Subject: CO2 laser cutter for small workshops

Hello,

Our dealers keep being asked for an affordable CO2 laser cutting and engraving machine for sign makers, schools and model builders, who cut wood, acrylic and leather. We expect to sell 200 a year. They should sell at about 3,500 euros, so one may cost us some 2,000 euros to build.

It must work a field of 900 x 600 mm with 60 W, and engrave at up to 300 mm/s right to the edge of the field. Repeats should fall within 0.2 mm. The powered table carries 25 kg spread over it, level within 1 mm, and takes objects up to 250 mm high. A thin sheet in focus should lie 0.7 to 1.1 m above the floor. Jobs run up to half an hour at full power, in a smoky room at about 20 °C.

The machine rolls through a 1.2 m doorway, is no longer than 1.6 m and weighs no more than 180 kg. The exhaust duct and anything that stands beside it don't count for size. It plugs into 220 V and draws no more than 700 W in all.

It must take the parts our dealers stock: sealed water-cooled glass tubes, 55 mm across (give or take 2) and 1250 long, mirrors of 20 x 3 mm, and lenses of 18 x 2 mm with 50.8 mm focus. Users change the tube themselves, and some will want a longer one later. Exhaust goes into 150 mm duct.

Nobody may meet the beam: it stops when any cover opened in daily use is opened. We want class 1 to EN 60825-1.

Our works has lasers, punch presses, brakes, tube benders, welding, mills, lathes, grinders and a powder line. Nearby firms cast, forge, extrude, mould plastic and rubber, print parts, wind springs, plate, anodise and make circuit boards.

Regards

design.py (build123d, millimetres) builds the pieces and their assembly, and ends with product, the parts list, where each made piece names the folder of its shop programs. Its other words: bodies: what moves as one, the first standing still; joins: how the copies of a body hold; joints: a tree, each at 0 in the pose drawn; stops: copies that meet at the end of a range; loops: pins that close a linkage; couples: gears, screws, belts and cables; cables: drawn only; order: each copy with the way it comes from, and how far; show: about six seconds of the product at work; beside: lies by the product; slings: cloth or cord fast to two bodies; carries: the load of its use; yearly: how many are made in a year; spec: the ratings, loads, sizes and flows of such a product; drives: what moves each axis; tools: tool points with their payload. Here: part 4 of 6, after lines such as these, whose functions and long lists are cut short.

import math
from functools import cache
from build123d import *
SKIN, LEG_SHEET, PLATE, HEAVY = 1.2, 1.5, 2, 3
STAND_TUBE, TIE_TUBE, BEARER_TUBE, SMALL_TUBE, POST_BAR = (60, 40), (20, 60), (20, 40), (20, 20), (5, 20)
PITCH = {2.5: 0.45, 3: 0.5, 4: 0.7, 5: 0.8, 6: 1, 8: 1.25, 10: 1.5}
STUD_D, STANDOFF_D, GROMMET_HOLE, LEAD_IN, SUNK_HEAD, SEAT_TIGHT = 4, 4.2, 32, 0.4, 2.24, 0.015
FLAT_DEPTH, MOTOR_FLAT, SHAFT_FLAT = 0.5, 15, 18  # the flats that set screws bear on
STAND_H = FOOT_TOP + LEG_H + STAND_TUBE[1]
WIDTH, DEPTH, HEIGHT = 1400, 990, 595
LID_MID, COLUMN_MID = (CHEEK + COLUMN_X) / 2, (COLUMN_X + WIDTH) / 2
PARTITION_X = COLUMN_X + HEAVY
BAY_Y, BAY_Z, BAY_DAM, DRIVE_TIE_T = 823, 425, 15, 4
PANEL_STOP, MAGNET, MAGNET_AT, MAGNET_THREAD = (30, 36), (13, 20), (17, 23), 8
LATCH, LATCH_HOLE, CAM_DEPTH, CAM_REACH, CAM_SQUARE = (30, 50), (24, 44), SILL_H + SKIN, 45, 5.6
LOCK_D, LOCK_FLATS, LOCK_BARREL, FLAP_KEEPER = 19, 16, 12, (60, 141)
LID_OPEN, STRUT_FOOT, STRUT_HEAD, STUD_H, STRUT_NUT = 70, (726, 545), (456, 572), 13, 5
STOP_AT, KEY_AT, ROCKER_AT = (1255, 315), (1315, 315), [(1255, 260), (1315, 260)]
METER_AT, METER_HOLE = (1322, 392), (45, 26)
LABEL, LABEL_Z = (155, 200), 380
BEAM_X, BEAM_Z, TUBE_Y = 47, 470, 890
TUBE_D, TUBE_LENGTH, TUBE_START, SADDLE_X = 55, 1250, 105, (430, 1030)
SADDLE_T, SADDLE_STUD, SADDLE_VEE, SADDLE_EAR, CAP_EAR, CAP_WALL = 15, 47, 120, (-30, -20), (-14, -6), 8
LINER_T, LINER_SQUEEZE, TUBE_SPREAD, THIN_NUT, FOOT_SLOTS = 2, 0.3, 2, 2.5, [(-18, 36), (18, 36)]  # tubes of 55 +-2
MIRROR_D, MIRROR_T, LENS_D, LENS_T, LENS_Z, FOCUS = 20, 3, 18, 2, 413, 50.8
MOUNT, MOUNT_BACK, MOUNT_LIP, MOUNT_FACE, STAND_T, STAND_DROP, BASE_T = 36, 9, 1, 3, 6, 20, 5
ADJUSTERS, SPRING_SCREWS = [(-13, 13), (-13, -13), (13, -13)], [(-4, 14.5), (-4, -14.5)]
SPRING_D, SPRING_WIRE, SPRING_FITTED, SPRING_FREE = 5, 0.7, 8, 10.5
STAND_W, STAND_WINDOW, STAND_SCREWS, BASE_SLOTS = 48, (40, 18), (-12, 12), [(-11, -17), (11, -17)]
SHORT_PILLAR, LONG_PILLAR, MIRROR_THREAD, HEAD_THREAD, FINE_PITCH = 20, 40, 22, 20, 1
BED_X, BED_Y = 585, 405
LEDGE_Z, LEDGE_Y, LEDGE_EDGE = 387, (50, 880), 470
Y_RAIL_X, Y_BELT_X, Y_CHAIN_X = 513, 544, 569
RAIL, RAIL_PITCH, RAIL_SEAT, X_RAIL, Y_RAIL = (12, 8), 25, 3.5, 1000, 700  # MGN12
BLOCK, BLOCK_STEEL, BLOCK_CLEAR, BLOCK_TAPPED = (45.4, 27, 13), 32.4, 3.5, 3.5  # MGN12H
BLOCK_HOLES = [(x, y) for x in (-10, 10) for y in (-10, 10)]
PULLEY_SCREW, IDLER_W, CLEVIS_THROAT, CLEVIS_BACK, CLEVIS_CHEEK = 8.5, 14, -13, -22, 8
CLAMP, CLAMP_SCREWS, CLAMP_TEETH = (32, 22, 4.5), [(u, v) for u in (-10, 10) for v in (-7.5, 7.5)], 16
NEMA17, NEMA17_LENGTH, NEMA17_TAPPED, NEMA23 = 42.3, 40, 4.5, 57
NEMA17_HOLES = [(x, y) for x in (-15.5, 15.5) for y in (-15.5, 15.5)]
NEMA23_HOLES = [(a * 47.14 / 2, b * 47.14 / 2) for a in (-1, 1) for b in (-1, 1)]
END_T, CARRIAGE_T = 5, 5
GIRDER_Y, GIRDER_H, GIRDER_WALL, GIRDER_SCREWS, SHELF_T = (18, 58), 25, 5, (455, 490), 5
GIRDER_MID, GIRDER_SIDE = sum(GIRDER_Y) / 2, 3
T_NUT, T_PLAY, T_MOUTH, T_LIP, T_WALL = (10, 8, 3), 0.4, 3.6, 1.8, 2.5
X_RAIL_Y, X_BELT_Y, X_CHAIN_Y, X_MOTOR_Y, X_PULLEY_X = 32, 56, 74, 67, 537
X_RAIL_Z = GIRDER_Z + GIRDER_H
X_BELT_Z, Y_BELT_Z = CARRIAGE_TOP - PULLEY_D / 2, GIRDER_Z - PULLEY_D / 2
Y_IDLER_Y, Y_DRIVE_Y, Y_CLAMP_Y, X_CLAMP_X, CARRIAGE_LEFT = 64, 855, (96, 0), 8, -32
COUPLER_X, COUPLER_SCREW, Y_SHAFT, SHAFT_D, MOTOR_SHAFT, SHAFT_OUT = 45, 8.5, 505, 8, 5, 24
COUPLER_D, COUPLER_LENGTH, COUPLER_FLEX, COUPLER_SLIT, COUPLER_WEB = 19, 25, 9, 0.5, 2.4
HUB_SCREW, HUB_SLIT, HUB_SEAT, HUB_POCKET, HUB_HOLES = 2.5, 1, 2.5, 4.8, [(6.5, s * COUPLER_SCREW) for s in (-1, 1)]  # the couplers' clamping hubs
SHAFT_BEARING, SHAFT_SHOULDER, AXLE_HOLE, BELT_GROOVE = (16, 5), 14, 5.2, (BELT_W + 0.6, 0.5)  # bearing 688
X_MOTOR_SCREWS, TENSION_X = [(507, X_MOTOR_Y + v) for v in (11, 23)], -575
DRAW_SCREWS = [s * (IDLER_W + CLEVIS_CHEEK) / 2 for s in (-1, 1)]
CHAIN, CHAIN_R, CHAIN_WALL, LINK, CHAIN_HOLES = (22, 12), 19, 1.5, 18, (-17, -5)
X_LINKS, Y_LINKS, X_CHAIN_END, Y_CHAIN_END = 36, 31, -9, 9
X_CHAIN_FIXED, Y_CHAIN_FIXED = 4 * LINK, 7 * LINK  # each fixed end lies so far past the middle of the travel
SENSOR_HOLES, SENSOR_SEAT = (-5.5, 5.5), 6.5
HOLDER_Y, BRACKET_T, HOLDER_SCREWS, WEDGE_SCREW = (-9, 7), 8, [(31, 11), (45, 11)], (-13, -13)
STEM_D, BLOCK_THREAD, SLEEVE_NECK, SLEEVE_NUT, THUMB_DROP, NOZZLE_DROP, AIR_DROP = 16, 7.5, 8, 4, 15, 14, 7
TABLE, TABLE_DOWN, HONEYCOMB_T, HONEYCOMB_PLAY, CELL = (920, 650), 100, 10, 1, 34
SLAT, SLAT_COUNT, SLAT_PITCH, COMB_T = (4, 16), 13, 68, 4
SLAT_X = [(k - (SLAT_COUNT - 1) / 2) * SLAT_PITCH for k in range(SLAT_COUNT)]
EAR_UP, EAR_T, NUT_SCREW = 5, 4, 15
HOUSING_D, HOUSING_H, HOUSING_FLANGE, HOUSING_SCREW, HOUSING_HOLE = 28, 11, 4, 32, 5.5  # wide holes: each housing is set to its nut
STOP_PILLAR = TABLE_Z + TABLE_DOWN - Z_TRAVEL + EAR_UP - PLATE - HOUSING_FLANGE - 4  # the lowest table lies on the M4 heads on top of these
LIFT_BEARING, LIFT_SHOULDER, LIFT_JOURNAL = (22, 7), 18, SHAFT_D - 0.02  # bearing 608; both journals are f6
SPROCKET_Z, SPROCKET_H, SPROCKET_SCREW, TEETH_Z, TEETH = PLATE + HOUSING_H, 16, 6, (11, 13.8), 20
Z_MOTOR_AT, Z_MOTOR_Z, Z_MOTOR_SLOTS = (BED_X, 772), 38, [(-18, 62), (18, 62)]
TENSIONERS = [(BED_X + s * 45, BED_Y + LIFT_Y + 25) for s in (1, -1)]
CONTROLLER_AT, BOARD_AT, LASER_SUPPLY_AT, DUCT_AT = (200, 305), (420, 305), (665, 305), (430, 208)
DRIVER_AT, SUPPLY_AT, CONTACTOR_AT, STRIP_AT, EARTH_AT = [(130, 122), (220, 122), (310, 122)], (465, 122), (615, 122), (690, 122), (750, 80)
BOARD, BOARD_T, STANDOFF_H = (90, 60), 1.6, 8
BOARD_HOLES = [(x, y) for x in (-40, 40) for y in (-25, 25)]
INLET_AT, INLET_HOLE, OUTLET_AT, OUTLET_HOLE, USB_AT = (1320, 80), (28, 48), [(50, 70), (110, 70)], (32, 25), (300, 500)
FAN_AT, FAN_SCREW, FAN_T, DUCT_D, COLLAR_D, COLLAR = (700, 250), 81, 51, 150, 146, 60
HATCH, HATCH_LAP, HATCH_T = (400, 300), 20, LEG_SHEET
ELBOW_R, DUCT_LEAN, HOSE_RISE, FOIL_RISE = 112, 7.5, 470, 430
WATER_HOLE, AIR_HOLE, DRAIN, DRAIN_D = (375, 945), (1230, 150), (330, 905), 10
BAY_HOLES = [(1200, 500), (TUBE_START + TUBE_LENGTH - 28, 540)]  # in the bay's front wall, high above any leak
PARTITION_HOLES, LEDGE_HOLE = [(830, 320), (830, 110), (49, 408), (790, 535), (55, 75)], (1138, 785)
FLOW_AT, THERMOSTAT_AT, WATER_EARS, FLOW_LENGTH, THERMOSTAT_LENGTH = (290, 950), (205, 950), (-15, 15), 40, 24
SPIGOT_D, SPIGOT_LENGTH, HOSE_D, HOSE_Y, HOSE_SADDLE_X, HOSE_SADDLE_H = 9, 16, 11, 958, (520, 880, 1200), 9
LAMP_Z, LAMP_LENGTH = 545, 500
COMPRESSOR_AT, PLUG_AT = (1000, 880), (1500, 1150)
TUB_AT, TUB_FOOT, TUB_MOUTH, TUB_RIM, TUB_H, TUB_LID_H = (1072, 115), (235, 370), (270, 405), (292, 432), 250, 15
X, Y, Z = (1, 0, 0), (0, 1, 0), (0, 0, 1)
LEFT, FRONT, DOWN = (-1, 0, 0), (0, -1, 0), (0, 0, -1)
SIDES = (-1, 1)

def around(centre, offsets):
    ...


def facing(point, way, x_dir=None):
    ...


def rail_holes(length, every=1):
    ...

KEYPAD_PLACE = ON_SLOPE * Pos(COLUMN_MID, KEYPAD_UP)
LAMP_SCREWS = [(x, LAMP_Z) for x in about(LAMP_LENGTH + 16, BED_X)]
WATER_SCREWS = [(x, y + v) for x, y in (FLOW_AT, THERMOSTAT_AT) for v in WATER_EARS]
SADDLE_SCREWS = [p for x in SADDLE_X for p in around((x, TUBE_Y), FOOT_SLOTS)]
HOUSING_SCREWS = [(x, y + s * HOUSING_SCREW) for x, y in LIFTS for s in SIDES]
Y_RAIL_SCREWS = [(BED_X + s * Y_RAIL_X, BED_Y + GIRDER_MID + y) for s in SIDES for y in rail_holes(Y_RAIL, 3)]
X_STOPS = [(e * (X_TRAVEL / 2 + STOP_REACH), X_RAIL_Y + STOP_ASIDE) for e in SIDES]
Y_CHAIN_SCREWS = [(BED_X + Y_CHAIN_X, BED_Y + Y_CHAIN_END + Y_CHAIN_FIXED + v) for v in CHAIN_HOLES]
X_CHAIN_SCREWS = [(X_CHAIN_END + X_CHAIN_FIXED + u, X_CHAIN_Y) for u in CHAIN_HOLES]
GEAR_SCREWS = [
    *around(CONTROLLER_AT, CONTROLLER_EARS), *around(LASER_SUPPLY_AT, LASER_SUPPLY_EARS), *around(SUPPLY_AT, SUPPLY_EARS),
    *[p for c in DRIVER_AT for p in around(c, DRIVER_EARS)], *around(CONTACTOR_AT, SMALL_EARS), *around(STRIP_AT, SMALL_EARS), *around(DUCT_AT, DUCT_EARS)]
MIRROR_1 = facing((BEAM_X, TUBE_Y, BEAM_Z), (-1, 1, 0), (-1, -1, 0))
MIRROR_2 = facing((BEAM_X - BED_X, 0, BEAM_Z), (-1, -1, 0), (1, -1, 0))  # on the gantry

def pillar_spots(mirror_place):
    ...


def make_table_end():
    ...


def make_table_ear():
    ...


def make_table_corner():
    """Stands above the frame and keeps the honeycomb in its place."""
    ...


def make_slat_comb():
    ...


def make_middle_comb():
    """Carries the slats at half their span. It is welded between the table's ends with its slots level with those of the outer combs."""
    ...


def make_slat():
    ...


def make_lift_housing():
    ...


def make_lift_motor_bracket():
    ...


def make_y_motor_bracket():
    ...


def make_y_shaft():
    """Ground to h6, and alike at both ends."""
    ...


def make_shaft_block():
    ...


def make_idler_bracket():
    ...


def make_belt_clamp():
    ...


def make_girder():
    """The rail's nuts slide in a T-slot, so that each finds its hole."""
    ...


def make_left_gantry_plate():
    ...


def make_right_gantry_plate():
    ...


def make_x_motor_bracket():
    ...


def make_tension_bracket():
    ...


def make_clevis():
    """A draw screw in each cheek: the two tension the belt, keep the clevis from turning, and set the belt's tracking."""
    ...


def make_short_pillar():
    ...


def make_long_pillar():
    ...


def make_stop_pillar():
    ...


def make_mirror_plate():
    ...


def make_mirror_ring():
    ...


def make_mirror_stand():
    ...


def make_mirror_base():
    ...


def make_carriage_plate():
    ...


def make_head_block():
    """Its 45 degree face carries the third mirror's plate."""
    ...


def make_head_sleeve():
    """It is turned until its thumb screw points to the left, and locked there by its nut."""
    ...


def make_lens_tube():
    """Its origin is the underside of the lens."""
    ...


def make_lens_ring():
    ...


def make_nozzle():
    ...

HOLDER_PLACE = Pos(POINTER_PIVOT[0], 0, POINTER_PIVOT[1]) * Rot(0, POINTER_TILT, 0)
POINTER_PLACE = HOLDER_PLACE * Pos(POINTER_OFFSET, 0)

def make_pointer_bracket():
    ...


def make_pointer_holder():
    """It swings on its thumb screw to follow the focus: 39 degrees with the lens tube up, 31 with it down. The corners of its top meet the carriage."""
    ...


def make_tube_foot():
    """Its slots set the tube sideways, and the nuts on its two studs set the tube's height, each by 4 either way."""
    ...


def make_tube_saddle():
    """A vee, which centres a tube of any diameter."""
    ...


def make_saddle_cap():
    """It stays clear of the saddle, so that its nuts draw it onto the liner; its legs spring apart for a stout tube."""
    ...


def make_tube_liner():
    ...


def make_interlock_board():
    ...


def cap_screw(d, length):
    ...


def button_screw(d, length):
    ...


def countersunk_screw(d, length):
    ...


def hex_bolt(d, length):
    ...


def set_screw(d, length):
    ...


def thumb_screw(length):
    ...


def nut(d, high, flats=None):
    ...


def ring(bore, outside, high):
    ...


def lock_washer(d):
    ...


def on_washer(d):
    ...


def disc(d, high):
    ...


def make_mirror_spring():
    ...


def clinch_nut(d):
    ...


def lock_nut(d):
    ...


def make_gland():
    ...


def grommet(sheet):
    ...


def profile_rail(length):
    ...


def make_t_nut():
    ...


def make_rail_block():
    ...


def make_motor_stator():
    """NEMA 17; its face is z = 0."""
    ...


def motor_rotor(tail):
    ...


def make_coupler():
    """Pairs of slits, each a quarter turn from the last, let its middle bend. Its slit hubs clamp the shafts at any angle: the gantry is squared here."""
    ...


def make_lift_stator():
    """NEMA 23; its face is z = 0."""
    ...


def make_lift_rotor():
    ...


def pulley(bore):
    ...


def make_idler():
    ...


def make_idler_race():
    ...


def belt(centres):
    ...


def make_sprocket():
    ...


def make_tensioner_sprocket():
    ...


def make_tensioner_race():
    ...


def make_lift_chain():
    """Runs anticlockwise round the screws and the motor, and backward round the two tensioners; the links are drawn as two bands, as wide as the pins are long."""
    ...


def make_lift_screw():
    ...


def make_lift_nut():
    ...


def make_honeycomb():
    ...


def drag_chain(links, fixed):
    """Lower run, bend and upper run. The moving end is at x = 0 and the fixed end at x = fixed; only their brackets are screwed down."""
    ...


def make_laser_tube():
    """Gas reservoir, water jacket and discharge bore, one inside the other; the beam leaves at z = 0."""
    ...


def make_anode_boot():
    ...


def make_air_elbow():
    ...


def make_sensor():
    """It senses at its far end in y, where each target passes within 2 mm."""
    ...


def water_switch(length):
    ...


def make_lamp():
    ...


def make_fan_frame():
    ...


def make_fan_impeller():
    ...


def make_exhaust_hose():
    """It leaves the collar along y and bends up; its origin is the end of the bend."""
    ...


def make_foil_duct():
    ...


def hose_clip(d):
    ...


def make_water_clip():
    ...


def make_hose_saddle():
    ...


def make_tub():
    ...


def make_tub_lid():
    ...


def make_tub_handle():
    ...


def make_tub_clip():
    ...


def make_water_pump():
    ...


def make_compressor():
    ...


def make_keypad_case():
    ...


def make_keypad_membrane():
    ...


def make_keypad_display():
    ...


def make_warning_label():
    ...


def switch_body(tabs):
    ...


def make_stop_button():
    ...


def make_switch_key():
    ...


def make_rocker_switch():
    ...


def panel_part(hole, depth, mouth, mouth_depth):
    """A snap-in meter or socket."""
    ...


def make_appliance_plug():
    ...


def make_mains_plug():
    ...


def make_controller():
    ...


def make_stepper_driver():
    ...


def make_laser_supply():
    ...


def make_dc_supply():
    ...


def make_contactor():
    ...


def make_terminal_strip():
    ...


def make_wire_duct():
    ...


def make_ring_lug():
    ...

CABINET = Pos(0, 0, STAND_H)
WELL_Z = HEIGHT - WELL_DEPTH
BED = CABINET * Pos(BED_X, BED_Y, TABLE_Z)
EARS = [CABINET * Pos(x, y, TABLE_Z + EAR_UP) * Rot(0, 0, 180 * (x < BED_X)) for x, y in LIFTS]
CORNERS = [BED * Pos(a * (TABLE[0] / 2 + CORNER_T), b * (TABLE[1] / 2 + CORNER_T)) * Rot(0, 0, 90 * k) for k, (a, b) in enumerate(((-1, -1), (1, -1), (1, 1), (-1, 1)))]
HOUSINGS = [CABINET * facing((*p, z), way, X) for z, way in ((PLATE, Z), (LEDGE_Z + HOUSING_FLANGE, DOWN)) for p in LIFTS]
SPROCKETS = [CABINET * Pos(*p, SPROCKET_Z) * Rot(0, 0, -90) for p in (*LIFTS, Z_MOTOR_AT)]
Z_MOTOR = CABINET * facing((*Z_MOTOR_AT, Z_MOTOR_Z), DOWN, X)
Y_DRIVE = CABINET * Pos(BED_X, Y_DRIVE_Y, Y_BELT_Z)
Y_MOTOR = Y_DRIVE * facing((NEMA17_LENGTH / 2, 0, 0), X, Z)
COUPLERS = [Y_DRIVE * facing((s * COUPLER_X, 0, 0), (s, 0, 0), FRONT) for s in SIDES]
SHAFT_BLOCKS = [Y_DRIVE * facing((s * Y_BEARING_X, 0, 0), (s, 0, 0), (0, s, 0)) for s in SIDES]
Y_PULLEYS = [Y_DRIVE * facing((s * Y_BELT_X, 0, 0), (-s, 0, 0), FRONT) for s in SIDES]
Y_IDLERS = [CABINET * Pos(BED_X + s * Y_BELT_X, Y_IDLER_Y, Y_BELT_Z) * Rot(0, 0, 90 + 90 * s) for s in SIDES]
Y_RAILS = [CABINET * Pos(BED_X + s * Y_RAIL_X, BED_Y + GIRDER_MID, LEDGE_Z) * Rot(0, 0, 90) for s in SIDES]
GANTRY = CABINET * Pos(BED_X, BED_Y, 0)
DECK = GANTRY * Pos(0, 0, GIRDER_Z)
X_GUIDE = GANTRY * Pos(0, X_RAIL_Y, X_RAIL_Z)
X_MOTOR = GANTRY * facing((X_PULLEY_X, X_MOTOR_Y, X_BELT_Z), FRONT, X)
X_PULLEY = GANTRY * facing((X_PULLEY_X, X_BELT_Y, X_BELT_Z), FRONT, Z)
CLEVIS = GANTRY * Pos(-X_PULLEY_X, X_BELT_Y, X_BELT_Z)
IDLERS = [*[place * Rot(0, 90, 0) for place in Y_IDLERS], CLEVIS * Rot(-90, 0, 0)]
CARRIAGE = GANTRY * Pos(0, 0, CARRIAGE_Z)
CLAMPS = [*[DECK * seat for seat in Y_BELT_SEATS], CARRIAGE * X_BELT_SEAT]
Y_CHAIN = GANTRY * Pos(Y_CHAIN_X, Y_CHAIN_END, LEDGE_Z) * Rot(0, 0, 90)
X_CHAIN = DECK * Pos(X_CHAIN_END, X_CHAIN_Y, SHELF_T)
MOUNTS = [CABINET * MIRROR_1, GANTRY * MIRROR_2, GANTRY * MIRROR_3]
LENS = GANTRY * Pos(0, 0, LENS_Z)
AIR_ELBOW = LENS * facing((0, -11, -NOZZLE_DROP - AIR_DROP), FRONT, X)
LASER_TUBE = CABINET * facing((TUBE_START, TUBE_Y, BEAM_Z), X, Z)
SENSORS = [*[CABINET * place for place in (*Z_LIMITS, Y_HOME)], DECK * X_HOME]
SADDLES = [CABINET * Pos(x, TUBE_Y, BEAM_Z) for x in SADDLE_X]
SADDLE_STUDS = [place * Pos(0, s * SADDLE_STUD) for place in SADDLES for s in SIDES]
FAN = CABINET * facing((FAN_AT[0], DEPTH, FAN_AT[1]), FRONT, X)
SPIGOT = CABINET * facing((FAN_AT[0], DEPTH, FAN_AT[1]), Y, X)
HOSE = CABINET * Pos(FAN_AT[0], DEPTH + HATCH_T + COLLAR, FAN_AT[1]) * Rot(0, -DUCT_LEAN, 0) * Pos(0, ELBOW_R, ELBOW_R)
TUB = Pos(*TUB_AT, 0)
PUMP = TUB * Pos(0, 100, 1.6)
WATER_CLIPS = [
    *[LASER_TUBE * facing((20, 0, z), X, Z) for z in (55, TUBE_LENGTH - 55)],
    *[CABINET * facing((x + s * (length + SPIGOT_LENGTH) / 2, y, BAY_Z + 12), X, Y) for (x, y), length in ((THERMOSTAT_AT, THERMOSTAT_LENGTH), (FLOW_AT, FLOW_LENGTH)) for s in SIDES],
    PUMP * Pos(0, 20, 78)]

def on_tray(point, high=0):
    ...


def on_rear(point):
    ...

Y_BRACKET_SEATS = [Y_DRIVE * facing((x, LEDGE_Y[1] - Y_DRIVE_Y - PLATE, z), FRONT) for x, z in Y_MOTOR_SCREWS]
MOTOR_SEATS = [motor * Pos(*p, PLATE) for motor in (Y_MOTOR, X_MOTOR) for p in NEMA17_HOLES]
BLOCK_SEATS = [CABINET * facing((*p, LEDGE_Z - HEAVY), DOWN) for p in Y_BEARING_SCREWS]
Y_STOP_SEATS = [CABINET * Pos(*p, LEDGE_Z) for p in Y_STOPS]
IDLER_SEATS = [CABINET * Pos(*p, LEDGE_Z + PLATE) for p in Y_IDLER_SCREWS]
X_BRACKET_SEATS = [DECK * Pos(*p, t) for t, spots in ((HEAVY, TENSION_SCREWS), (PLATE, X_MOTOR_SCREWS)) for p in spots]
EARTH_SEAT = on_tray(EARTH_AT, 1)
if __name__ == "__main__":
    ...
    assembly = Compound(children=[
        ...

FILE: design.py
        *[BED * Pos(s * (TABLE[0] - SMALL_TUBE[0]) / 2, 0, SMALL_TUBE[1] / 2) * make_table_end() for s in SIDES],  # Table end
        *[place * make_table_ear() for place in EARS],  # Table ear
        *[place * make_table_corner() for place in CORNERS],  # Table corner
        *[BED * Pos(0, s * (TABLE[1] / 2 - SMALL_TUBE[0] - COMB_T / 2)) * make_slat_comb() for s in SIDES],  # Slat comb
        BED * make_middle_comb(),  # Middle comb-1
        *[BED * Pos(x, 0, SMALL_TUBE[1] - SLAT[1]) * make_slat() for x in SLAT_X],  # Slat
        BED * Pos(0, 0, SMALL_TUBE[1]) * make_honeycomb(),  # Honeycomb-1
        *[place * make_lift_nut() for place in EARS],  # Lift nut
        *[place * Pos(0, s * NUT_SCREW, EAR_T) * cap_screw(4, 10) for place in EARS for s in SIDES],  # Ear screw
        *[place * make_lift_screw() for place in SPROCKETS[:4]],  # Lift screw
        *[place * make_lift_housing() for place in HOUSINGS],  # Lift housing
        *[place * Pos(0, 0, HOUSING_H - LIFT_BEARING[1]) * ring(12.6, *LIFT_BEARING) for place in HOUSINGS],  # Lift outer ring
        *[place * Pos(0, 0, HOUSING_H - LIFT_BEARING[1]) * ring(SHAFT_D, 12.5, LIFT_BEARING[1]) for place in HOUSINGS],  # Lift inner ring
        *[CABINET * Pos(*p, PLATE + HOUSING_FLANGE) * make_stop_pillar() for p in HOUSING_SCREWS],  # Stop pillar
        *[CABINET * Pos(*p, PLATE + HOUSING_FLANGE + STOP_PILLAR) * cap_screw(4, 35) for p in HOUSING_SCREWS],  # Housing screw
        *[CABINET * Pos(*p, LEDGE_Z + HOUSING_FLANGE) * hex_bolt(4, 45) for p in HOUSING_SCREWS],  # Z stop screw
        *[CABINET * facing((*p, LEDGE_Z - HEAVY), DOWN) * clinch_nut(4) for p in HOUSING_SCREWS],  # Z stop nut
        *[place * make_sprocket() for place in SPROCKETS],  # Sprocket
        *[place * facing((SHAFT_D / 2 - FLAT_DEPTH + 6, 0, SPROCKET_SCREW), X) * set_screw(4, 6) for place in SPROCKETS],  # Sprocket screw
        CABINET * Pos(0, 0, SPROCKET_Z) * make_lift_chain(),  # Lift chain-1
        CABINET * Pos(*Z_MOTOR_AT) * make_lift_motor_bracket(),  # Lift motor bracket-1
        *[CABINET * Pos(*p, PLATE + HEAVY) * cap_screw(4, 8) for p in around(Z_MOTOR_AT, Z_MOTOR_SLOTS)],  # Lift bracket screw
        Z_MOTOR * make_lift_stator(),  # Z stator-1
        Z_MOTOR * make_lift_rotor(),  # Z rotor-1
        *[Z_MOTOR * facing((*p, -5), DOWN) * cap_screw(4, 10) for p in NEMA23_HOLES],  # Z motor screw
        *[Z_MOTOR * Pos(*p, HEAVY) * clinch_nut(4) for p in NEMA23_HOLES],  # Z motor nut
        *[CABINET * Pos(*p, SPROCKET_Z) * make_tensioner_race() for p in TENSIONERS],  # Tensioner race
        *[CABINET * Pos(*p, SPROCKET_Z) * make_tensioner_sprocket() for p in TENSIONERS],  # Tensioner sprocket
        *[CABINET * Pos(*p, PLATE + SHORT_PILLAR + 8) * cap_screw(4, 35) for p in TENSIONERS],  # Tensioner screw
        *[CABINET * Pos(*p, PLATE) * make_short_pillar() for p in TENSIONERS],  # Short pillar

        Y_DRIVE * make_y_motor_bracket(),  # Y motor bracket-1
        *[seat * lock_washer(4) for seat in Y_BRACKET_SEATS],  # Y bracket lock washer
        *[seat * on_washer(4) * cap_screw(4, 8) for seat in Y_BRACKET_SEATS],  # Y bracket screw
        Y_MOTOR * make_motor_stator(),  # Y stator-1
        Y_MOTOR * motor_rotor(SHAFT_OUT),  # Y rotor-1
        *[seat * lock_washer(3) for seat in MOTOR_SEATS],  # Motor lock washer
        *[seat * on_washer(3) * cap_screw(3, 6) for seat in MOTOR_SEATS],  # Motor screw
        *[place * make_coupler() for place in COUPLERS],  # Coupler
        *[place * facing((HUB_SEAT, *p), X) * cap_screw(HUB_SCREW, 8) for place in COUPLERS for p in HUB_HOLES],  # Coupler screw
        *[place * make_y_shaft() for place in COUPLERS],  # Y shaft
        *[place * make_shaft_block() for place in SHAFT_BLOCKS],  # Shaft block
        *[place * ring(10.7, *SHAFT_BEARING) for place in SHAFT_BLOCKS],  # Shaft outer ring
        *[place * ring(SHAFT_D, 10.6, SHAFT_BEARING[1]) for place in SHAFT_BLOCKS],  # Shaft inner ring
        *[seat * lock_washer(4) for seat in BLOCK_SEATS],  # Shaft block lock washer

        *[seat * on_washer(4) * cap_screw(4, 10) for seat in BLOCK_SEATS],  # Shaft block screw
        *[place * pulley(8) for place in Y_PULLEYS],  # Y pulley
        *[place * facing((d / 2 - FLAT_DEPTH + 4, 0, PULLEY_SCREW), X) * set_screw(4, 4) for place, d in zip([*Y_PULLEYS, X_PULLEY], (SHAFT_D, SHAFT_D, MOTOR_SHAFT))],  # Pulley screw
        *[place * make_idler_bracket() for place in Y_IDLERS],  # Idler bracket
        *[seat * lock_washer(4) for seat in IDLER_SEATS],  # Idler bracket lock washer
        *[seat * on_washer(4) * cap_screw(4, 8) for seat in IDLER_SEATS],  # Idler bracket screw
        *[place * make_idler() for place in IDLERS],  # Idler
        *[place * make_idler_race() for place in IDLERS],  # Idler race
        *[place * facing((0, 0, -IDLER_W / 2), DOWN) * cap_screw(5, 25) for place in IDLERS[:2]],  # Idler screw
        IDLERS[2] * facing((0, 0, -CLEVIS_CHEEK - IDLER_W / 2), DOWN) * cap_screw(5, 30),  # Clevis screw-1
        *[place * Pos(0, 0, IDLER_W / 2 + PLATE) * lock_nut(5) for place in IDLERS[:2]],  # Idler nut
        *[CABINET * Pos(BED_X + s * Y_BELT_X, (Y_IDLER_Y + Y_DRIVE_Y) / 2, Y_BELT_Z) * Rot(0, 0, 90) * belt(Y_DRIVE_Y - Y_IDLER_Y) for s in SIDES],  # Y belt
        *[place * profile_rail(Y_RAIL) for place in Y_RAILS],  # Y rail
        *[place * make_rail_block() for place in Y_RAILS],  # Y block
        *[CABINET * Pos(*p, LEDGE_Z + RAIL_SEAT) * cap_screw(3, 8) for p in Y_RAIL_SCREWS],  # Y rail screw
        *[seat * lock_washer(5) for seat in Y_STOP_SEATS],  # Y stop lock washer
        *[seat * on_washer(5) * cap_screw(5, 8) for seat in Y_STOP_SEATS],  # Y stop screw
        Y_CHAIN * drag_chain(Y_LINKS, Y_CHAIN_FIXED),  # Y chain run-1
        *[CABINET * Pos(*p, LEDGE_Z + CHAIN_WALL) * button_screw(3, 6) for p in Y_CHAIN_SCREWS],  # Y run screw

        DECK * make_girder(),  # Girder-1
        DECK * make_left_gantry_plate(),  # Left gantry plate-1
        DECK * make_right_gantry_plate(),  # Right gantry plate-1
        *[DECK * facing((s * x, GIRDER_MID, -END_T), DOWN) * hex_bolt(4, 12) for s in SIDES for x in GIRDER_SCREWS],  # Girder screw
        *[place * Pos(*p, BLOCK[2] + END_T) * cap_screw(3, 8) for place in Y_RAILS for p in BLOCK_HOLES],  # Y block screw
        X_GUIDE * profile_rail(X_RAIL),  # X rail-1
        X_GUIDE * make_rail_block(),  # X block-1
        *[X_GUIDE * Pos(x, 0, RAIL_SEAT) * cap_screw(3, 8) for x in rail_holes(X_RAIL, 3)],  # X rail screw
        *[X_GUIDE * Pos(x, 0, -T_LIP) * make_t_nut() for x in rail_holes(X_RAIL, 3)],  # X rail nut
        *[GANTRY * Pos(*p, X_RAIL_Z) * cap_screw(5, 8) for p in X_STOPS],  # X stop screw
        DECK * make_x_motor_bracket(),  # X motor bracket-1
        DECK * make_tension_bracket(),  # Tension bracket-1
        *[seat * lock_washer(4) for seat in X_BRACKET_SEATS],  # X bracket lock washer
        *[seat * on_washer(4) * cap_screw(4, 10) for seat in X_BRACKET_SEATS],  # X bracket screw
        X_MOTOR * make_motor_stator(),  # X stator-1
        X_MOTOR * motor_rotor(-1),  # X rotor-1
        X_PULLEY * pulley(5),  # X pulley-1
        CLEVIS * make_clevis(),  # Clevis-1
        *[GANTRY * facing((TENSION_X, X_BELT_Y + v, X_BELT_Z), LEFT) * cap_screw(4, 25) for v in DRAW_SCREWS],  # Tension screw
        *[GANTRY * facing((TENSION_X + HEAVY, X_BELT_Y + v, X_BELT_Z), X) * nut(4, 3.2) for v in DRAW_SCREWS],  # Tension nut
        GANTRY * Pos(0, X_BELT_Y, X_BELT_Z) * belt(2 * X_PULLEY_X),  # X belt-1
        *[place * make_belt_clamp() for place in CLAMPS],  # Belt clamp
        *[place * Pos(*p, CLAMP[2]) * cap_screw(3, 8) for place in CLAMPS for p in CLAMP_SCREWS],  # Clamp screw
        *[Y_CHAIN * Pos(u, 0, 2 * CHAIN_R - SHORT_PILLAR) * make_short_pillar() for u in CHAIN_HOLES],  # Short pillar
        *[Y_CHAIN * Pos(u, 0, 2 * CHAIN_R + CHAIN_WALL) * button_screw(3, 25) for u in CHAIN_HOLES],  # Y bend screw
        X_CHAIN * drag_chain(X_LINKS, X_CHAIN_FIXED),  # X chain run-1
        *[DECK * Pos(*p, SHELF_T + CHAIN_WALL) * button_screw(3, 6) for p in X_CHAIN_SCREWS],  # X run screw
        *[X_CHAIN * Pos(u, 0, 2 * CHAIN_R + CHAIN_WALL) * button_screw(3, 6) for u in CHAIN_HOLES],  # X bend screw

        CARRIAGE * make_carriage_plate(),  # Carriage plate-1
        *[X_GUIDE * Pos(*p, BLOCK[2] + CARRIAGE_T) * cap_screw(3, 8) for p in BLOCK_HOLES],  # X block screw
        GANTRY * Pos(0, 0, BEAM_Z) * make_head_block(),  # Head block-1
        CARRIAGE * facing((*WEDGE_SCREW, 0), DOWN) * cap_screw(3, 10),  # Head screw-1
        CARRIAGE * make_head_sleeve(),  # Head sleeve-1
        CARRIAGE * facing((0, 0, 0), DOWN, X) * nut(HEAD_THREAD, SLEEVE_NUT, 24),  # Sleeve nut-1
        CARRIAGE * facing((-STEM_D / 2 - 8, 0, -THUMB_DROP), LEFT) * thumb_screw(8),  # Focus screw-1
        LENS * make_lens_tube(),  # Lens tube-1
        LENS * disc(LENS_D, LENS_T),  # Lens-1
        LENS * Rot(180, 0, 0) * make_lens_ring(),  # Lens ring-1
        LENS * Pos(0, 0, -NOZZLE_DROP) * make_nozzle(),  # Nozzle-1
        AIR_ELBOW * make_air_elbow(),  # Air elbow-1
        CARRIAGE * make_pointer_bracket(),  # Pointer bracket-1
        CARRIAGE * HOLDER_PLACE * make_pointer_holder(),  # Pointer holder-1
        CARRIAGE * HOLDER_PLACE * facing((0, HOLDER_Y[0], 0), FRONT) * thumb_screw(25),  # Aim screw-1
        *[CARRIAGE * Pos(*p, CARRIAGE_T) * cap_screw(3, 10) for p in HOLDER_SCREWS],  # Holder screw
        CARRIAGE * POINTER_PLACE * Pos(0, 0, -14) * disc(9, 30),  # Pointer-1
        CARRIAGE * POINTER_PLACE * facing((0, -9.5, 0), FRONT) * set_screw(3, 5),  # Pointer screw-1

        *[place * make_mirror_plate() for place in MOUNTS],  # Mirror plate
        *[place * disc(MIRROR_D, MIRROR_T) for place in MOUNTS],  # Mirror
        *[place * Pos(0, 0, MIRROR_T) * make_mirror_ring() for place in MOUNTS],  # Mirror ring
        *[place * Pos(*p, 20 - MOUNT_FACE) * thumb_screw(20) for place in MOUNTS for p in ADJUSTERS],  # Adjuster
        *[place * Pos(*p, MOUNT_BACK) * nut(4, 2) for place in MOUNTS for p in ADJUSTERS],  # Adjuster nut
        *[place * Pos(*p, MOUNT_BACK) * make_mirror_spring() for place in MOUNTS for p in SPRING_SCREWS],  # Mirror spring
        *[place * Pos(*p, MOUNT_BACK + SPRING_FITTED) * cap_screw(3, 25) for place in MOUNTS for p in SPRING_SCREWS],  # Spring screw
        *[place * make_mirror_stand() for place in MOUNTS[:2]],  # Mirror stand
        *[place * make_mirror_base() for place in MOUNTS[:2]],  # Mirror base
        *[place * facing((x, -STAND_DROP - BASE_T, -MOUNT_FACE - STAND_T / 2), FRONT) * countersunk_screw(3, 10) for place in MOUNTS[:2] for x in STAND_SCREWS],  # Stand screw
        *[DECK * Pos(*p) * make_long_pillar() for p in pillar_spots(MIRROR_2)],  # Long pillar
        *[CABINET * Pos(*p, BAY_Z - PLATE) * disc(STUD_D, 35) for p in pillar_spots(MIRROR_1)],  # Mount stud
        *[CABINET * Pos(*p, BEAM_Z - STAND_DROP - drop) * nut(4, 3.2) for drop in (BASE_T + 3.2, 0) for p in pillar_spots(MIRROR_1)],  # Mount nut
        *[GANTRY * Pos(*p, BEAM_Z - STAND_DROP) * cap_screw(4, 50) for p in pillar_spots(MIRROR_2)],  # Long mount screw
        LASER_TUBE * make_laser_tube(),  # Laser tube-1
        LASER_TUBE * facing((12, 0, TUBE_LENGTH - 28), X) * make_anode_boot(),  # Anode boot-1
        *[place * make_tube_saddle() for place in SADDLES],  # Tube saddle
        *[place * make_saddle_cap() for place in SADDLES],  # Saddle cap
        *[place * make_tube_liner() for place in SADDLES],  # Tube liner
        *[CABINET * Pos(x, TUBE_Y, BAY_Z) * make_tube_foot() for x in SADDLE_X],  # Tube foot
        *[CABINET * Pos(*p, BAY_Z + HEAVY) * cap_screw(4, 8) for p in SADDLE_SCREWS],  # Saddle screw
        *[place * Pos(0, 0, BAY_Z - BEAM_Z) * disc(5, 50) for place in SADDLE_STUDS],  # Saddle stud
        *[place * Pos(0, 0, z) * nut(5, THIN_NUT) for place in SADDLE_STUDS for z in (SADDLE_EAR[0] - THIN_NUT, SADDLE_EAR[1])],  # Saddle nut
        *[place * Pos(0, 0, CAP_EAR[1]) * lock_nut(5) for place in SADDLE_STUDS],  # Cap nut

        *[place * make_sensor() for place in SENSORS],  # Sensor
        *[place * Pos(u, 0, SENSOR_SEAT) * cap_screw(3, 10) for place in SENSORS for u in SENSOR_HOLES],  # Sensor screw
        CABINET * Pos(*FLOW_AT, BAY_Z) * water_switch(FLOW_LENGTH),  # Flow switch-1
        CABINET * Pos(*THERMOSTAT_AT, BAY_Z) * water_switch(THERMOSTAT_LENGTH),  # Water thermostat-1
        *[CABINET * Pos(*p, BAY_Z + 3) * cap_screw(4, 8) for p in WATER_SCREWS],  # Water screw
        *[place * make_water_clip() for place in WATER_CLIPS],  # Water clip
        *[CABINET * Pos(x, HOSE_Y, BAY_Z) * make_hose_saddle() for x in HOSE_SADDLE_X],  # Hose saddle
        CABINET * facing((BED_X, BAY_Y, LAMP_Z), FRONT, X) * make_lamp(),  # Lamp-1
        *[CABINET * facing((x, BAY_Y - 3, z), FRONT) * cap_screw(4, 8) for x, z in LAMP_SCREWS],  # Lamp screw
        FAN * make_fan_frame(),  # Fan frame-1
        FAN * make_fan_impeller(),  # Fan impeller-1
        *[FAN * Pos(s * FAN_SCREW, 0, FAN_T) * cap_screw(4, 60) for s in SIDES],  # Fan screw
        *[SPIGOT * Pos(s * FAN_SCREW, 0, HATCH_T) * lock_nut(4) for s in SIDES],  # Fan nut
        HOSE * make_exhaust_hose(),  # Exhaust hose-1
        HOSE * Pos(0, 0, HOSE_RISE - 25) * make_foil_duct(),  # Foil duct-1
        SPIGOT * Pos(0, 0, COLLAR - 15) * hose_clip(DUCT_D - 1),  # Hose clip-1
        HOSE * Pos(0, 0, HOSE_RISE - 12) * hose_clip(DUCT_D + 1),  # Duct clip-1

        CABINET * KEYPAD_PLACE * make_keypad_case(),  # Keypad-1
        CABINET * KEYPAD_PLACE * make_keypad_membrane(),  # Keypad membrane-1
        CABINET * KEYPAD_PLACE * make_keypad_display(),  # Keypad display-1
        CABINET * facing((COLUMN_MID, 0, LABEL_Z), FRONT, X) * make_warning_label(),  # Warning label-1
        CABINET * Pos(*STOP_AT, WELL_Z) * switch_body(2),  # Stop switch-1
        CABINET * Pos(*STOP_AT, WELL_Z) * make_stop_button(),  # Stop button-1
        CABINET * Pos(*KEY_AT, WELL_Z) * switch_body(3),  # Key switch-1
        CABINET * Pos(*KEY_AT, WELL_Z) * make_switch_key(),  # Key-1
        *[CABINET * facing((*p, WELL_Z - SKIN), DOWN) * ring(22, 29, 6) for p in (STOP_AT, KEY_AT)],  # Switch ring
        *[CABINET * Pos(*p, WELL_Z) * make_rocker_switch() for p in ROCKER_AT],  # Rocker switch
        CABINET * Pos(*METER_AT, HEIGHT) * panel_part(METER_HOLE, 20, (36, 16), 0.6),  # Meter-1
        CABINET * facing((WIDTH, *USB_AT), X, Y) * panel_part(OUTLET_HOLE, 25, (13, 6), 10),  # USB socket-1
        on_rear(INLET_AT) * panel_part(INLET_HOLE, 30, (23, 16), 15),  # Mains inlet-1
        *[on_rear(p) * panel_part(OUTLET_HOLE, 25, (23, 16), 15) for p in OUTLET_AT],  # Outlet
        *[on_rear(p) * make_appliance_plug() for p in (INLET_AT, *OUTLET_AT)],  # Appliance plug
        facing((*PLUG_AT, 18.5), LEFT, Y) * make_mains_plug(),  # Mains plug-1
        on_tray(CONTROLLER_AT) * make_controller(),  # Controller-1
        *[on_tray(p) * make_stepper_driver() for p in DRIVER_AT],  # Stepper driver
        on_tray(LASER_SUPPLY_AT) * make_laser_supply(),  # Laser supply-1
        on_tray(SUPPLY_AT) * make_dc_supply(),  # DC supply-1
        on_tray(CONTACTOR_AT) * make_contactor(),  # Contactor-1
        on_tray(STRIP_AT) * make_terminal_strip(),  # Terminal strip-1
        on_tray(DUCT_AT) * make_wire_duct(),  # Wire duct-1
        *[on_tray(p, 3) * cap_screw(4, 8) for p in GEAR_SCREWS],  # Tray screw
        on_tray(EARTH_AT) * make_ring_lug(),  # Earth lug-1
        EARTH_SEAT * lock_washer(4),  # Earth lock washer-1
        EARTH_SEAT * on_washer(4) * cap_screw(4, 8),  # Earth screw-1
        on_tray(BOARD_AT, STANDOFF_H - PLATE) * make_interlock_board(),  # Interlock board-1
        *[on_tray(p, -PLATE) * ring(3, STANDOFF_D, STANDOFF_H) for p in around(BOARD_AT, BOARD_HOLES)],  # Standoff
        *[on_tray(p, STANDOFF_H - PLATE + BOARD_T) * cap_screw(3, 6) for p in around(BOARD_AT, BOARD_HOLES)],  # Board screw
        *[CABINET * Pos(*WATER_HOLE, z) * grommet(PLATE) for z in (0, BAY_Z - PLATE)],  # Floor grommet
        *[CABINET * facing((x, BAY_Y, z), Y) * grommet(PLATE) for x, z in BAY_HOLES],  # Floor grommet
        *[CABINET * facing((PARTITION_X, *p), X) * grommet(SKIN) for p in PARTITION_HOLES],  # Wall grommet
        on_rear(AIR_HOLE) * make_gland(),  # Air gland-1
        on_rear(AIR_HOLE) * facing((0, 0, -SKIN), DOWN) * nut(12, 6),  # Gland nut-1
        CABINET * Pos(*LEDGE_HOLE, LEDGE_Z - HEAVY) * grommet(HEAVY),  # Ledge grommet-1

        TUB * make_tub(),  # Tub-1
        TUB * Pos(0, 0, TUB_H) * make_tub_lid(),  # Tub lid-1
        TUB * Pos(0, 0, TUB_H + TUB_LID_H) * make_tub_handle(),  # Tub handle-1
        TUB * Pos(0, -TUB_RIM[1] / 2, TUB_H) * make_tub_clip(),  # Tub clip-1
        PUMP * make_water_pump(),  # Water pump-1
        Pos(*COMPRESSOR_AT) * make_compressor(),  # Compressor-1
    ])


def at(x, y, z):
    """A point of the cabinet, measured from the floor."""
    return [x, y, z + STAND_H]


def spot(place, x=0, y=0, z=0):
    return list((place * Pos(x, y, z)).position)


def each(name, first, last=None):
    """Copies first to last, or 1 to first."""
    return [f"{name}-{k}" for k in (range(first, last + 1) if last else range(1, first + 1))]


def one(*names):
    return [f"{name}-1" for name in names]


def made(material, finish, *names):
    return {name: {"folder": name.lower().replace(" ", "_"), "material": material, "finish": finish} for name in names}


def standard(article, *names):
    return {name: {"bought": article} for name in names}


def bought(article, *parts):
    """The parts of one article, each as (name, material, finish, grams, threads ...)."""
    return {name: {"bought": article, "material": material, "finish": finish, "grams": grams, **({"threads": threads} if threads else {})}
            for name, material, finish, grams, *threads in parts}


def thread(male, d, span, point=(0, 0), pitch=None):
    return {"male": male, "d": d, "pitch": pitch or PITCH[d], "from": [*point, span[0]], "to": [*point, span[1]]}


def join(how, copy, *others):
    return [[copy, other, how] for other in others]


def pairs(how, first, second):
    return [[a, b, how] for a, b in zip(first, second)]


def hinge(name, on, point, axis, **more):
    return {"name": name, "type": "hinge", "on": on, "moves": name, "at": point, "axis": axis, **more}


def slide(name, on, moves, point, axis, span, **more):
    return {"name": name, "type": "slide", "on": on, "moves": moves, "at": point, "axis": axis, "range": span, **more}


def put(copies, way=None, travel=30, **more):
    return {"put": [copies] if isinstance(copies, str) else copies, **({"from": list(way), "travel": travel} if way else {}), **more}


def locked(use, first, last, *way, **more):
    """The lock washers of these screws, then the screws."""
    return [put(each(f"{use} {name}", first, last), *way, **more) for name in ("lock washer", "screw")]


def built(name, steps, way=None, travel=30, **more):
    return [{"group": name, "steps": steps}, put("@" + name, way, travel, **more)]


GREY, RED, GOLD, BLACK, ZINC = "#41464a paint", "#e2474d paint", "#d6a12c anodised aluminium", "black plastic", "zinc steel"
DC01, S235, AL6061, AL6063, STEEL, BRASS = "steel DC01", "mild steel S235", "aluminium 6061-T6", "aluminium 6063-T6", "steel C45", "brass C360"

PIECES = {
    **made(S235, GREY, "Foot", "Skid", "Skid sleeve", "Leg post", "Post sleeve", "Leg top", "Castor pad", "Stretcher", "Stretcher end", "Bearer", "Tie",
           "Drive tie", "Limit post"),
    **made(DC01, GREY, "Tube cap", "Leg skin", "Leg edge", "Floor", "Left side", "Right side", "Partition", "Rear wall", "Jamb", "Cheek cap",
           "Column cap", "Switch well", "Sill", "Crossbar", "Hinge bar", "Tube bay", "Left ledge", "Right ledge", "Gear tray", "Door post",
           "Fan hatch", "Duct collar", "End plate", "Side door", "Floor flap", "Cover stop", "Panel stop", "Flap keeper", "Switch plate"),
    **made(DC01, RED, "Lid", "Lid rib", "Lid baffle", "Tube cover", "Front panel"),
    **made(S235, RED, "Lid rail"),
    **made(S235, "black paint", "Table rail", "Table end", "Table ear", "Slat comb", "Table corner"),
    **made(DC01, ZINC, "Latch cam", "Lift motor bracket", "Y motor bracket", "X motor bracket", "Idler bracket", "Tension bracket", "Handle plate", "Tube foot"),
    **made("acrylic", "clear", "Window"),
    **made(S235, "chrome", "Handle"),
    **made(BRASS, "chrome", "Handle rose"),
    **made(BRASS, "brass", "Pivot bush", "Mirror ring", "Lens ring"),
    **made(STEEL, "steel", "Y shaft"),
    **made(AL6063, "aluminium", "Slat"),
    **made(AL6063, "black anodised aluminium", "Girder"),
    **made(AL6061, "aluminium", "Lift housing", "Shaft block", "Belt clamp", "Left gantry plate", "Right gantry plate", "Clevis",
           "Short pillar", "Long pillar", "Stop pillar", "Carriage plate", "Pointer bracket"),
    **made(AL6061, GOLD, "Mirror plate", "Mirror stand", "Mirror base", "Head block", "Head sleeve", "Lens tube", "Nozzle"),
    **made(AL6061, "black anodised aluminium", "Pointer holder"),
    **made("stainless steel 304", "stainless steel", "Mirror spring"),
    **made("acetal (POM)", BLACK, "Tube saddle", "Saddle cap"),
    **made("rubber EPDM", "black rubber", "Tube liner"),
    **made("FR4", "green plastic", "Interlock board"),
    **made(S235, "black paint", "Middle comb"),

    **standard("ISO4762 M2.5x8", "Coupler screw"),
    **standard("ISO4762 M3x6", "Motor screw", "Board screw"),
    **standard("ISO4762 M3x8", "Y rail screw", "X rail screw", "Y block screw", "X block screw", "Clamp screw"),
    **standard("ISO4762 M3x10", "Head screw", "Holder screw", "Sensor screw"),
    **standard("ISO4762 M3x25", "Spring screw"),
    **standard("ISO4762 M4x8", "Hatch screw", "Saddle screw", "Lift bracket screw", "Y bracket screw", "Idler bracket screw",
               "Water screw", "Lamp screw", "Tray screw", "Earth screw"),
    **standard("ISO4762 M4x10", "Z motor screw", "Ear screw", "Shaft block screw", "Magnet screw", "X bracket screw"),
    **standard("ISO4762 M4x12", "Pivot screw"),
    **standard("ISO4762 M4x16", "Handle screw"),
    **standard("ISO4762 M4x25", "Tension screw"),
    **standard("ISO4762 M4x35", "Tensioner screw", "Housing screw"),
    **standard("ISO4762 M4x50", "Long mount screw"),
    **standard("ISO4762 M4x60", "Fan screw"),
    **standard("ISO4762 M5x8", "Y stop screw", "X stop screw"),
    **standard("ISO4762 M5x25", "Idler screw"),
    **standard("ISO4762 M5x30", "Clevis screw"),
    **standard("ISO4762 M8x55", "Leg bolt"),
    **standard("ISO7380 M3x6", "Y run screw", "X run screw", "X bend screw"),
    **standard("ISO7380 M3x8", "Barrel screw"),
    **standard("ISO7380 M3x25", "Y bend screw"),
    **standard("ISO7380 M4x6", "Latch screw"),
    **standard("ISO7380 M4x8", "Leaf screw"),
    **standard("ISO7380 M6x10", "Castor screw"),
    **standard("ISO10642 M3x10", "Stand screw"),
    **standard("ISO4017 M4x12", "Girder screw"),
    **standard("ISO4017 M4x45", "Z stop screw"),
    **standard("ISO4017 M10x80", "Stretcher bolt"),
    **standard("ISO4026 M3x5", "Pointer screw"),
    **standard("ISO4026 M4x4", "Pulley screw"),
    **standard("ISO4026 M4x6", "Sprocket screw"),
    **standard("ISO4032 M4", "Window nut", "Tension nut", "Lug nut", "Mount nut"),
    **standard("ISO10511 M4", "Fan nut"),
    **standard("ISO7040 M5", "Idler nut", "Stay nut", "Cap nut"),
    **standard("ISO4035 M5", "Saddle nut"),
    **standard("ISO4035 M12x1.5", "Gland nut"),
    **standard("GLAND M12", "Air gland"),
    **standard("ISO4032 M10", "Stretcher nut"),
    **standard("ISO4035 M4", "Adjuster nut"),
    **standard("NYLON M4", "Window washer"),
    **standard("CLINCH M3", "Barrel nut"),
    **standard("CLINCH M4", "End nut", "Hinge nut", "Leaf nut", "Floor nut", "Bar nut", "Bay nut", "Lamp nut", "Tray nut", "Ledge nut", "Pivot nut", "Z motor nut",
               "Z stop nut", "Hatch nut"),
    **standard("CLINCH M5", "Y stop nut"),
    **standard("STANDOFF M3x8", "Standoff"),
    **standard("BEARING 688", "Shaft outer ring", "Shaft inner ring"),
    **standard("FOOT 10x2", "Bumper"),
    **standard("STUD M4x35", "Mount stud"),
    **standard("STUD M5x12", "Stay stud"),
    **standard("STUD M5x50", "Saddle stud"),
    **standard("SWITCH rocker", "Rocker switch"),
    "Hinge screw": {"bought": "ISO10642 M4x10", "finish": "blackened steel"},
    "End screw": {"bought": "ISO4762 M4x8", "finish": ZINC},
    "Window stud": {"bought": "STUD M4x12", "finish": RED},
    "Cover lug stud": {"bought": "STUD M4x8", "finish": RED},
    "Cabinet lug stud": {"bought": "STUD M4x8", "finish": GREY},

    **bought("serrated lock washer DIN 6798 A 3.2", ("Motor lock washer", "spring steel", ZINC, 0.05)),
    **{name: piece for use in ("Hatch", "End", "Leaf", "Latch", "Y bracket", "Shaft block", "Idler bracket", "X bracket", "Earth")
       for name, piece in bought("serrated lock washer DIN 6798 A 4.3", (f"{use} lock washer", "spring steel", ZINC, 0.1)).items()},
    **bought("serrated lock washer DIN 6798 A 5.1", ("Y stop lock washer", "spring steel", ZINC, 0.2)),
    **bought("serrated lock washer DIN 6798 A 6.4", ("Castor lock washer", "spring steel", ZINC, 0.3)),
    **bought("sliding T-slot nut M3, 10 x 8 x 3", ("X rail nut", STEEL, ZINC, 1.7, thread(False, 3, (0, -T_NUT[2])))),
    **bought("hexagon weld nut DIN 929 M8, unplated", ("Weld nut", S235, "steel", 5, thread(False, 8, (0, 6.5)))),
    **bought("hexagon weld nut DIN 929 M6, unplated", ("Strut nut", S235, "steel", 2.3, thread(False, 6, (0, STRUT_NUT)))),
    **bought("sealed ball bearing 608 2RS", ("Lift outer ring", "bearing steel 100Cr6", "steel", 8), ("Lift inner ring", "bearing steel 100Cr6", "steel", 4)),
    **bought("plate castor 45 mm with wheel brake, 80 kg", ("Castor fork", S235, "blackened steel", 150), ("Castor wheel", "PA6", BLACK, 30)),
    **bought("die-cast hinge 40 x 40, friction adjustable to 2 N m", ("Fixed leaf", "zinc", "black paint", 26), ("Moving leaf", "zinc", "black paint", 24)),
    **bought("steel flap hinge 62 x 9", ("Flap barrel", S235, "blackened steel", 30), ("Flap leaf", S235, "blackened steel", 28)),
    **bought("flush quarter-turn latch 30 x 50 with detent", ("Latch body", "PA6", "#e6e4da plastic", 14),
             ("Latch spindle", "zinc", "chrome", 10, thread(False, 4, (0.1 - PLATE - CAM_DEPTH, 6 - CAM_DEPTH)))),
    **bought("key cam lock M19 x 23, quarter turn, the key comes out only when locked", ("Lock body", "zinc", "chrome", 26, thread(True, LOCK_D, (0, 0.2 - CAM_DEPTH), pitch=FINE_PITCH)),
             ("Lock barrel", BRASS, "chrome", 16, thread(False, 4, (0.1 - PLATE - CAM_DEPTH, 6 - CAM_DEPTH)))),
    **bought("thin hexagon nut M19x1", ("Lock nut", S235, ZINC, 3, thread(False, LOCK_D, (0, 3), pitch=FINE_PITCH))),
    **bought("thin hexagon nut M20x1", ("Sleeve nut", BRASS, "brass", 6, thread(False, HEAD_THREAD, (0, SLEEVE_NUT), pitch=FINE_PITCH))),
    **bought("deep pot magnet 13 x 20, M4, 12 N", ("Panel magnet", S235, ZINC, 19, thread(False, 4, (0, MAGNET_THREAD)))),
    **bought("eye terminal M5, swaged on 2 mm wire rope, 2 kN", ("Stay eye", "stainless steel 316", "stainless steel", 5)),
    **bought("snap-in plunger door switch, two poles, 250 V 5 A", ("Guard switch", "PA6 V0", BLACK, 12)),
    **bought("gas strut 8/18, 180 N, with ball studs", ("Strut rod", STEEL, "chrome", 90), ("Strut cylinder", STEEL, "black paint", 120),
             ("Frame stud", STEEL, ZINC, 11, thread(True, 6, (0, -STRUT_NUT - HEAVY))), ("Lid stud", STEEL, ZINC, 8, thread(True, 6, (0, -STRUT_NUT - HEAVY)))),
    **bought("aluminium honeycomb bed 918 x 648", ("Honeycomb", "aluminium 3003-H14", "#3a3c3e paint", 1700)),
    **bought("lead screw Tr14x3 with journals and flange nut", ("Lift screw", STEEL, "steel", 380),
             ("Lift nut", BRASS, "brass", 70, *[thread(False, 4, (0, -6), (0, s * NUT_SCREW)) for s in SIDES])),
    **bought("sprocket 04C, 20 teeth, bore 8", ("Sprocket", STEEL, "blackened steel", 60, {"male": False, "d": 4, "pitch": PITCH[4], "from": [11, 0, SPROCKET_SCREW], "to": [4, 0, SPROCKET_SCREW]})),
    **bought("idler sprocket 04C, 20 teeth, on a ball bearing", ("Tensioner sprocket", STEEL, "blackened steel", 28), ("Tensioner race", STEEL, "steel", 10)),
    **bought("roller chain 04C", ("Lift chain", STEEL, "blackened steel", 460)),
    **bought("stepper motor NEMA 23, 24 V 2.8 A, 1.2 N m", ("Z stator", S235, "black paint", 520), ("Z rotor", STEEL, "steel", 200)),
    **bought("stepper motor NEMA 17, double shaft, 24 V 1.7 A, 0.4 N m", ("Y rotor", STEEL, "steel", 80),
             ("Y stator", S235, "black paint", 210, *[thread(False, 3, (0, -NEMA17_TAPPED), p) for p in NEMA17_HOLES])),
    **bought("stepper motor NEMA 17, 24 V 1.7 A, 0.4 N m", ("X rotor", STEEL, "steel", 75),
             ("X stator", S235, "black paint", 210, *[thread(False, 3, (0, -NEMA17_TAPPED), p) for p in NEMA17_HOLES])),
    **{name: piece for axis, bore in (("X", 5), ("Y", 8)) for name, piece in bought(
        f"timing pulley GT2, 20 teeth, bore {bore}",
        (f"{axis} pulley", AL6061, "aluminium", 7, {"male": False, "d": 4, "pitch": PITCH[4], "from": [8, 0, PULLEY_SCREW], "to": [bore / 2, 0, PULLEY_SCREW]})).items()},
    **bought("flexible coupling, slit type with clamping hubs, 19 x 25, bores 5 and 8, 2 N m", ("Coupler", AL6061, "aluminium", 15, *[
        {"male": False, "d": HUB_SCREW, "pitch": PITCH[HUB_SCREW], "from": [-HUB_SLIT / 2, y, z], "to": [-math.sqrt(COUPLER_D ** 2 / 4 - y ** 2), y, z]} for y, z in HUB_HOLES])),
    **bought("idler pulley GT2, 20 teeth, on ball bearings", ("Idler", AL6061, "aluminium", 4), ("Idler race", STEEL, "steel", 4)),
    **bought("toothed belt GT2 x 9, 2188 long", ("X belt", "rubber CR", "black rubber", 28)),
    **bought("toothed belt GT2 x 9, 1622 long", ("Y belt", "rubber CR", "black rubber", 21)),

    **{name: piece for axis, length in (("X", X_RAIL), ("Y", Y_RAIL)) for name, piece in bought(
        f"linear ball guide MGN12H, {length} long", (f"{axis} rail", "bearing steel 100Cr6", "steel", 0.65 * length),
        (f"{axis} block", "bearing steel 100Cr6", "steel", 54, *[thread(False, 3, (BLOCK[2], BLOCK[2] - BLOCK_TAPPED), p) for p in BLOCK_HOLES])).items()},
    **bought(f"drag chain 22 x 12, R{CHAIN_R}, {X_LINKS} links with end brackets", ("X chain run", "PA6", BLACK, 80)),
    **bought(f"drag chain 22 x 12, R{CHAIN_R}, {Y_LINKS} links with end brackets", ("Y chain run", "PA6", BLACK, 70)),
    **bought("knurled thumb screw M4x20", ("Adjuster", BRASS, "brass", 4, thread(True, 4, (0, -20)))),
    **bought("knurled thumb screw M4x8", ("Focus screw", BRASS, "brass", 3, thread(True, 4, (0, -8)))),
    **bought("knurled thumb screw M4x25", ("Aim screw", BRASS, "brass", 5, thread(True, 4, (0, -25)))),
    **bought("molybdenum mirror 20 x 3", ("Mirror", "stainless steel 304", "chrome", 10)),
    **bought("zinc selenide lens 18 x 2, f 50.8", ("Lens", "glass", "#e8b830 plastic", 3)),
    **bought("push-in elbow M5 to 6, with sealant on its thread", ("Air elbow", BRASS, BLACK, 6, thread(True, 5, (0, -4)))),
    **bought("red laser pointer module 9 x 30, 5 V 0.1 W", ("Pointer", AL6061, "black paint", 6)),
    **bought("CO2 laser tube 60 W, 55 x 1250, water cooled", ("Laser tube", "glass", "clear", 2000)),
    **bought("silicone high-voltage boot", ("Anode boot", "silicone", "red rubber", 5)),
    **bought("inductive proximity sensor 18 x 10 x 30, end face, 5 mm, NPN, 24 V", ("Sensor", "PBT-GF30", "#d9772a plastic", 12)),
    **bought("water flow switch, closed from 1.8 L/min", ("Flow switch", "PA6", BLACK, 45)),
    **bought("in-line water thermostat, opens at 30 C", ("Water thermostat", BRASS, "brass", 70)),
    **bought("nylon ratchet hose clip 10-12", ("Water clip", "PA6", BLACK, 1)),
    **bought("self-adhesive hose saddle 11", ("Hose saddle", "PA6", "white plastic", 2)),
    **bought("LED bar lamp 220 V 8 W", ("Lamp", "PC", "white plastic", 110)),
    **bought("axial fan 172 x 150 x 51 with guard, 220 V 35 W", ("Fan frame", "aluminium A380", "black paint", 650), ("Fan impeller", "PBT-GF30", BLACK, 200)),
    **bought("ribbed PVC exhaust hose 150", ("Exhaust hose", "PVC", "#1667c9 plastic", 600)),
    **bought("aluminium foil duct 150", ("Foil duct", "aluminium 1050-H14", "aluminium", 100)),
    **bought("worm-drive hose clip 130-150", ("Hose clip", "stainless steel 304", "stainless steel", 35)),
    **bought("worm-drive hose clip 140-160", ("Duct clip", "stainless steel 304", "stainless steel", 35)),
    **bought("controller keypad with display, 5 V", ("Keypad", "ABS", "white plastic", 230), ("Keypad membrane", "PET", "#85898c plastic", 15), ("Keypad display", "glass", "#3b4148 plastic", 25)),
    **bought("latching emergency stop switch 22 mm, 250 V 10 A", ("Stop switch", "PA6 V0", BLACK, 35, thread(True, 22, (0, -14), pitch=1.5)), ("Stop button", "PA6", "#d02a22 plastic", 10)),
    **bought("key switch 22 mm, off - on with detent - start with spring return, 250 V 10 A", ("Key switch", "PA6 V0", "chrome", 40, thread(True, 22, (0, -14), pitch=1.5)), ("Key", "nickel silver", "chrome", 20)),
    **bought("knurled lock ring M22x1.5", ("Switch ring", "PA6", BLACK, 2, thread(False, 22, (0, 6), pitch=1.5))),
    **bought("vinyl warning label", ("Warning label", "PVC", "#d8d21c plastic", 6)),
    **bought("panel meter 0-30 mA", ("Meter", "ABS V0", BLACK, 25)),
    **bought("panel USB socket", ("USB socket", "ABS", BLACK, 15)),
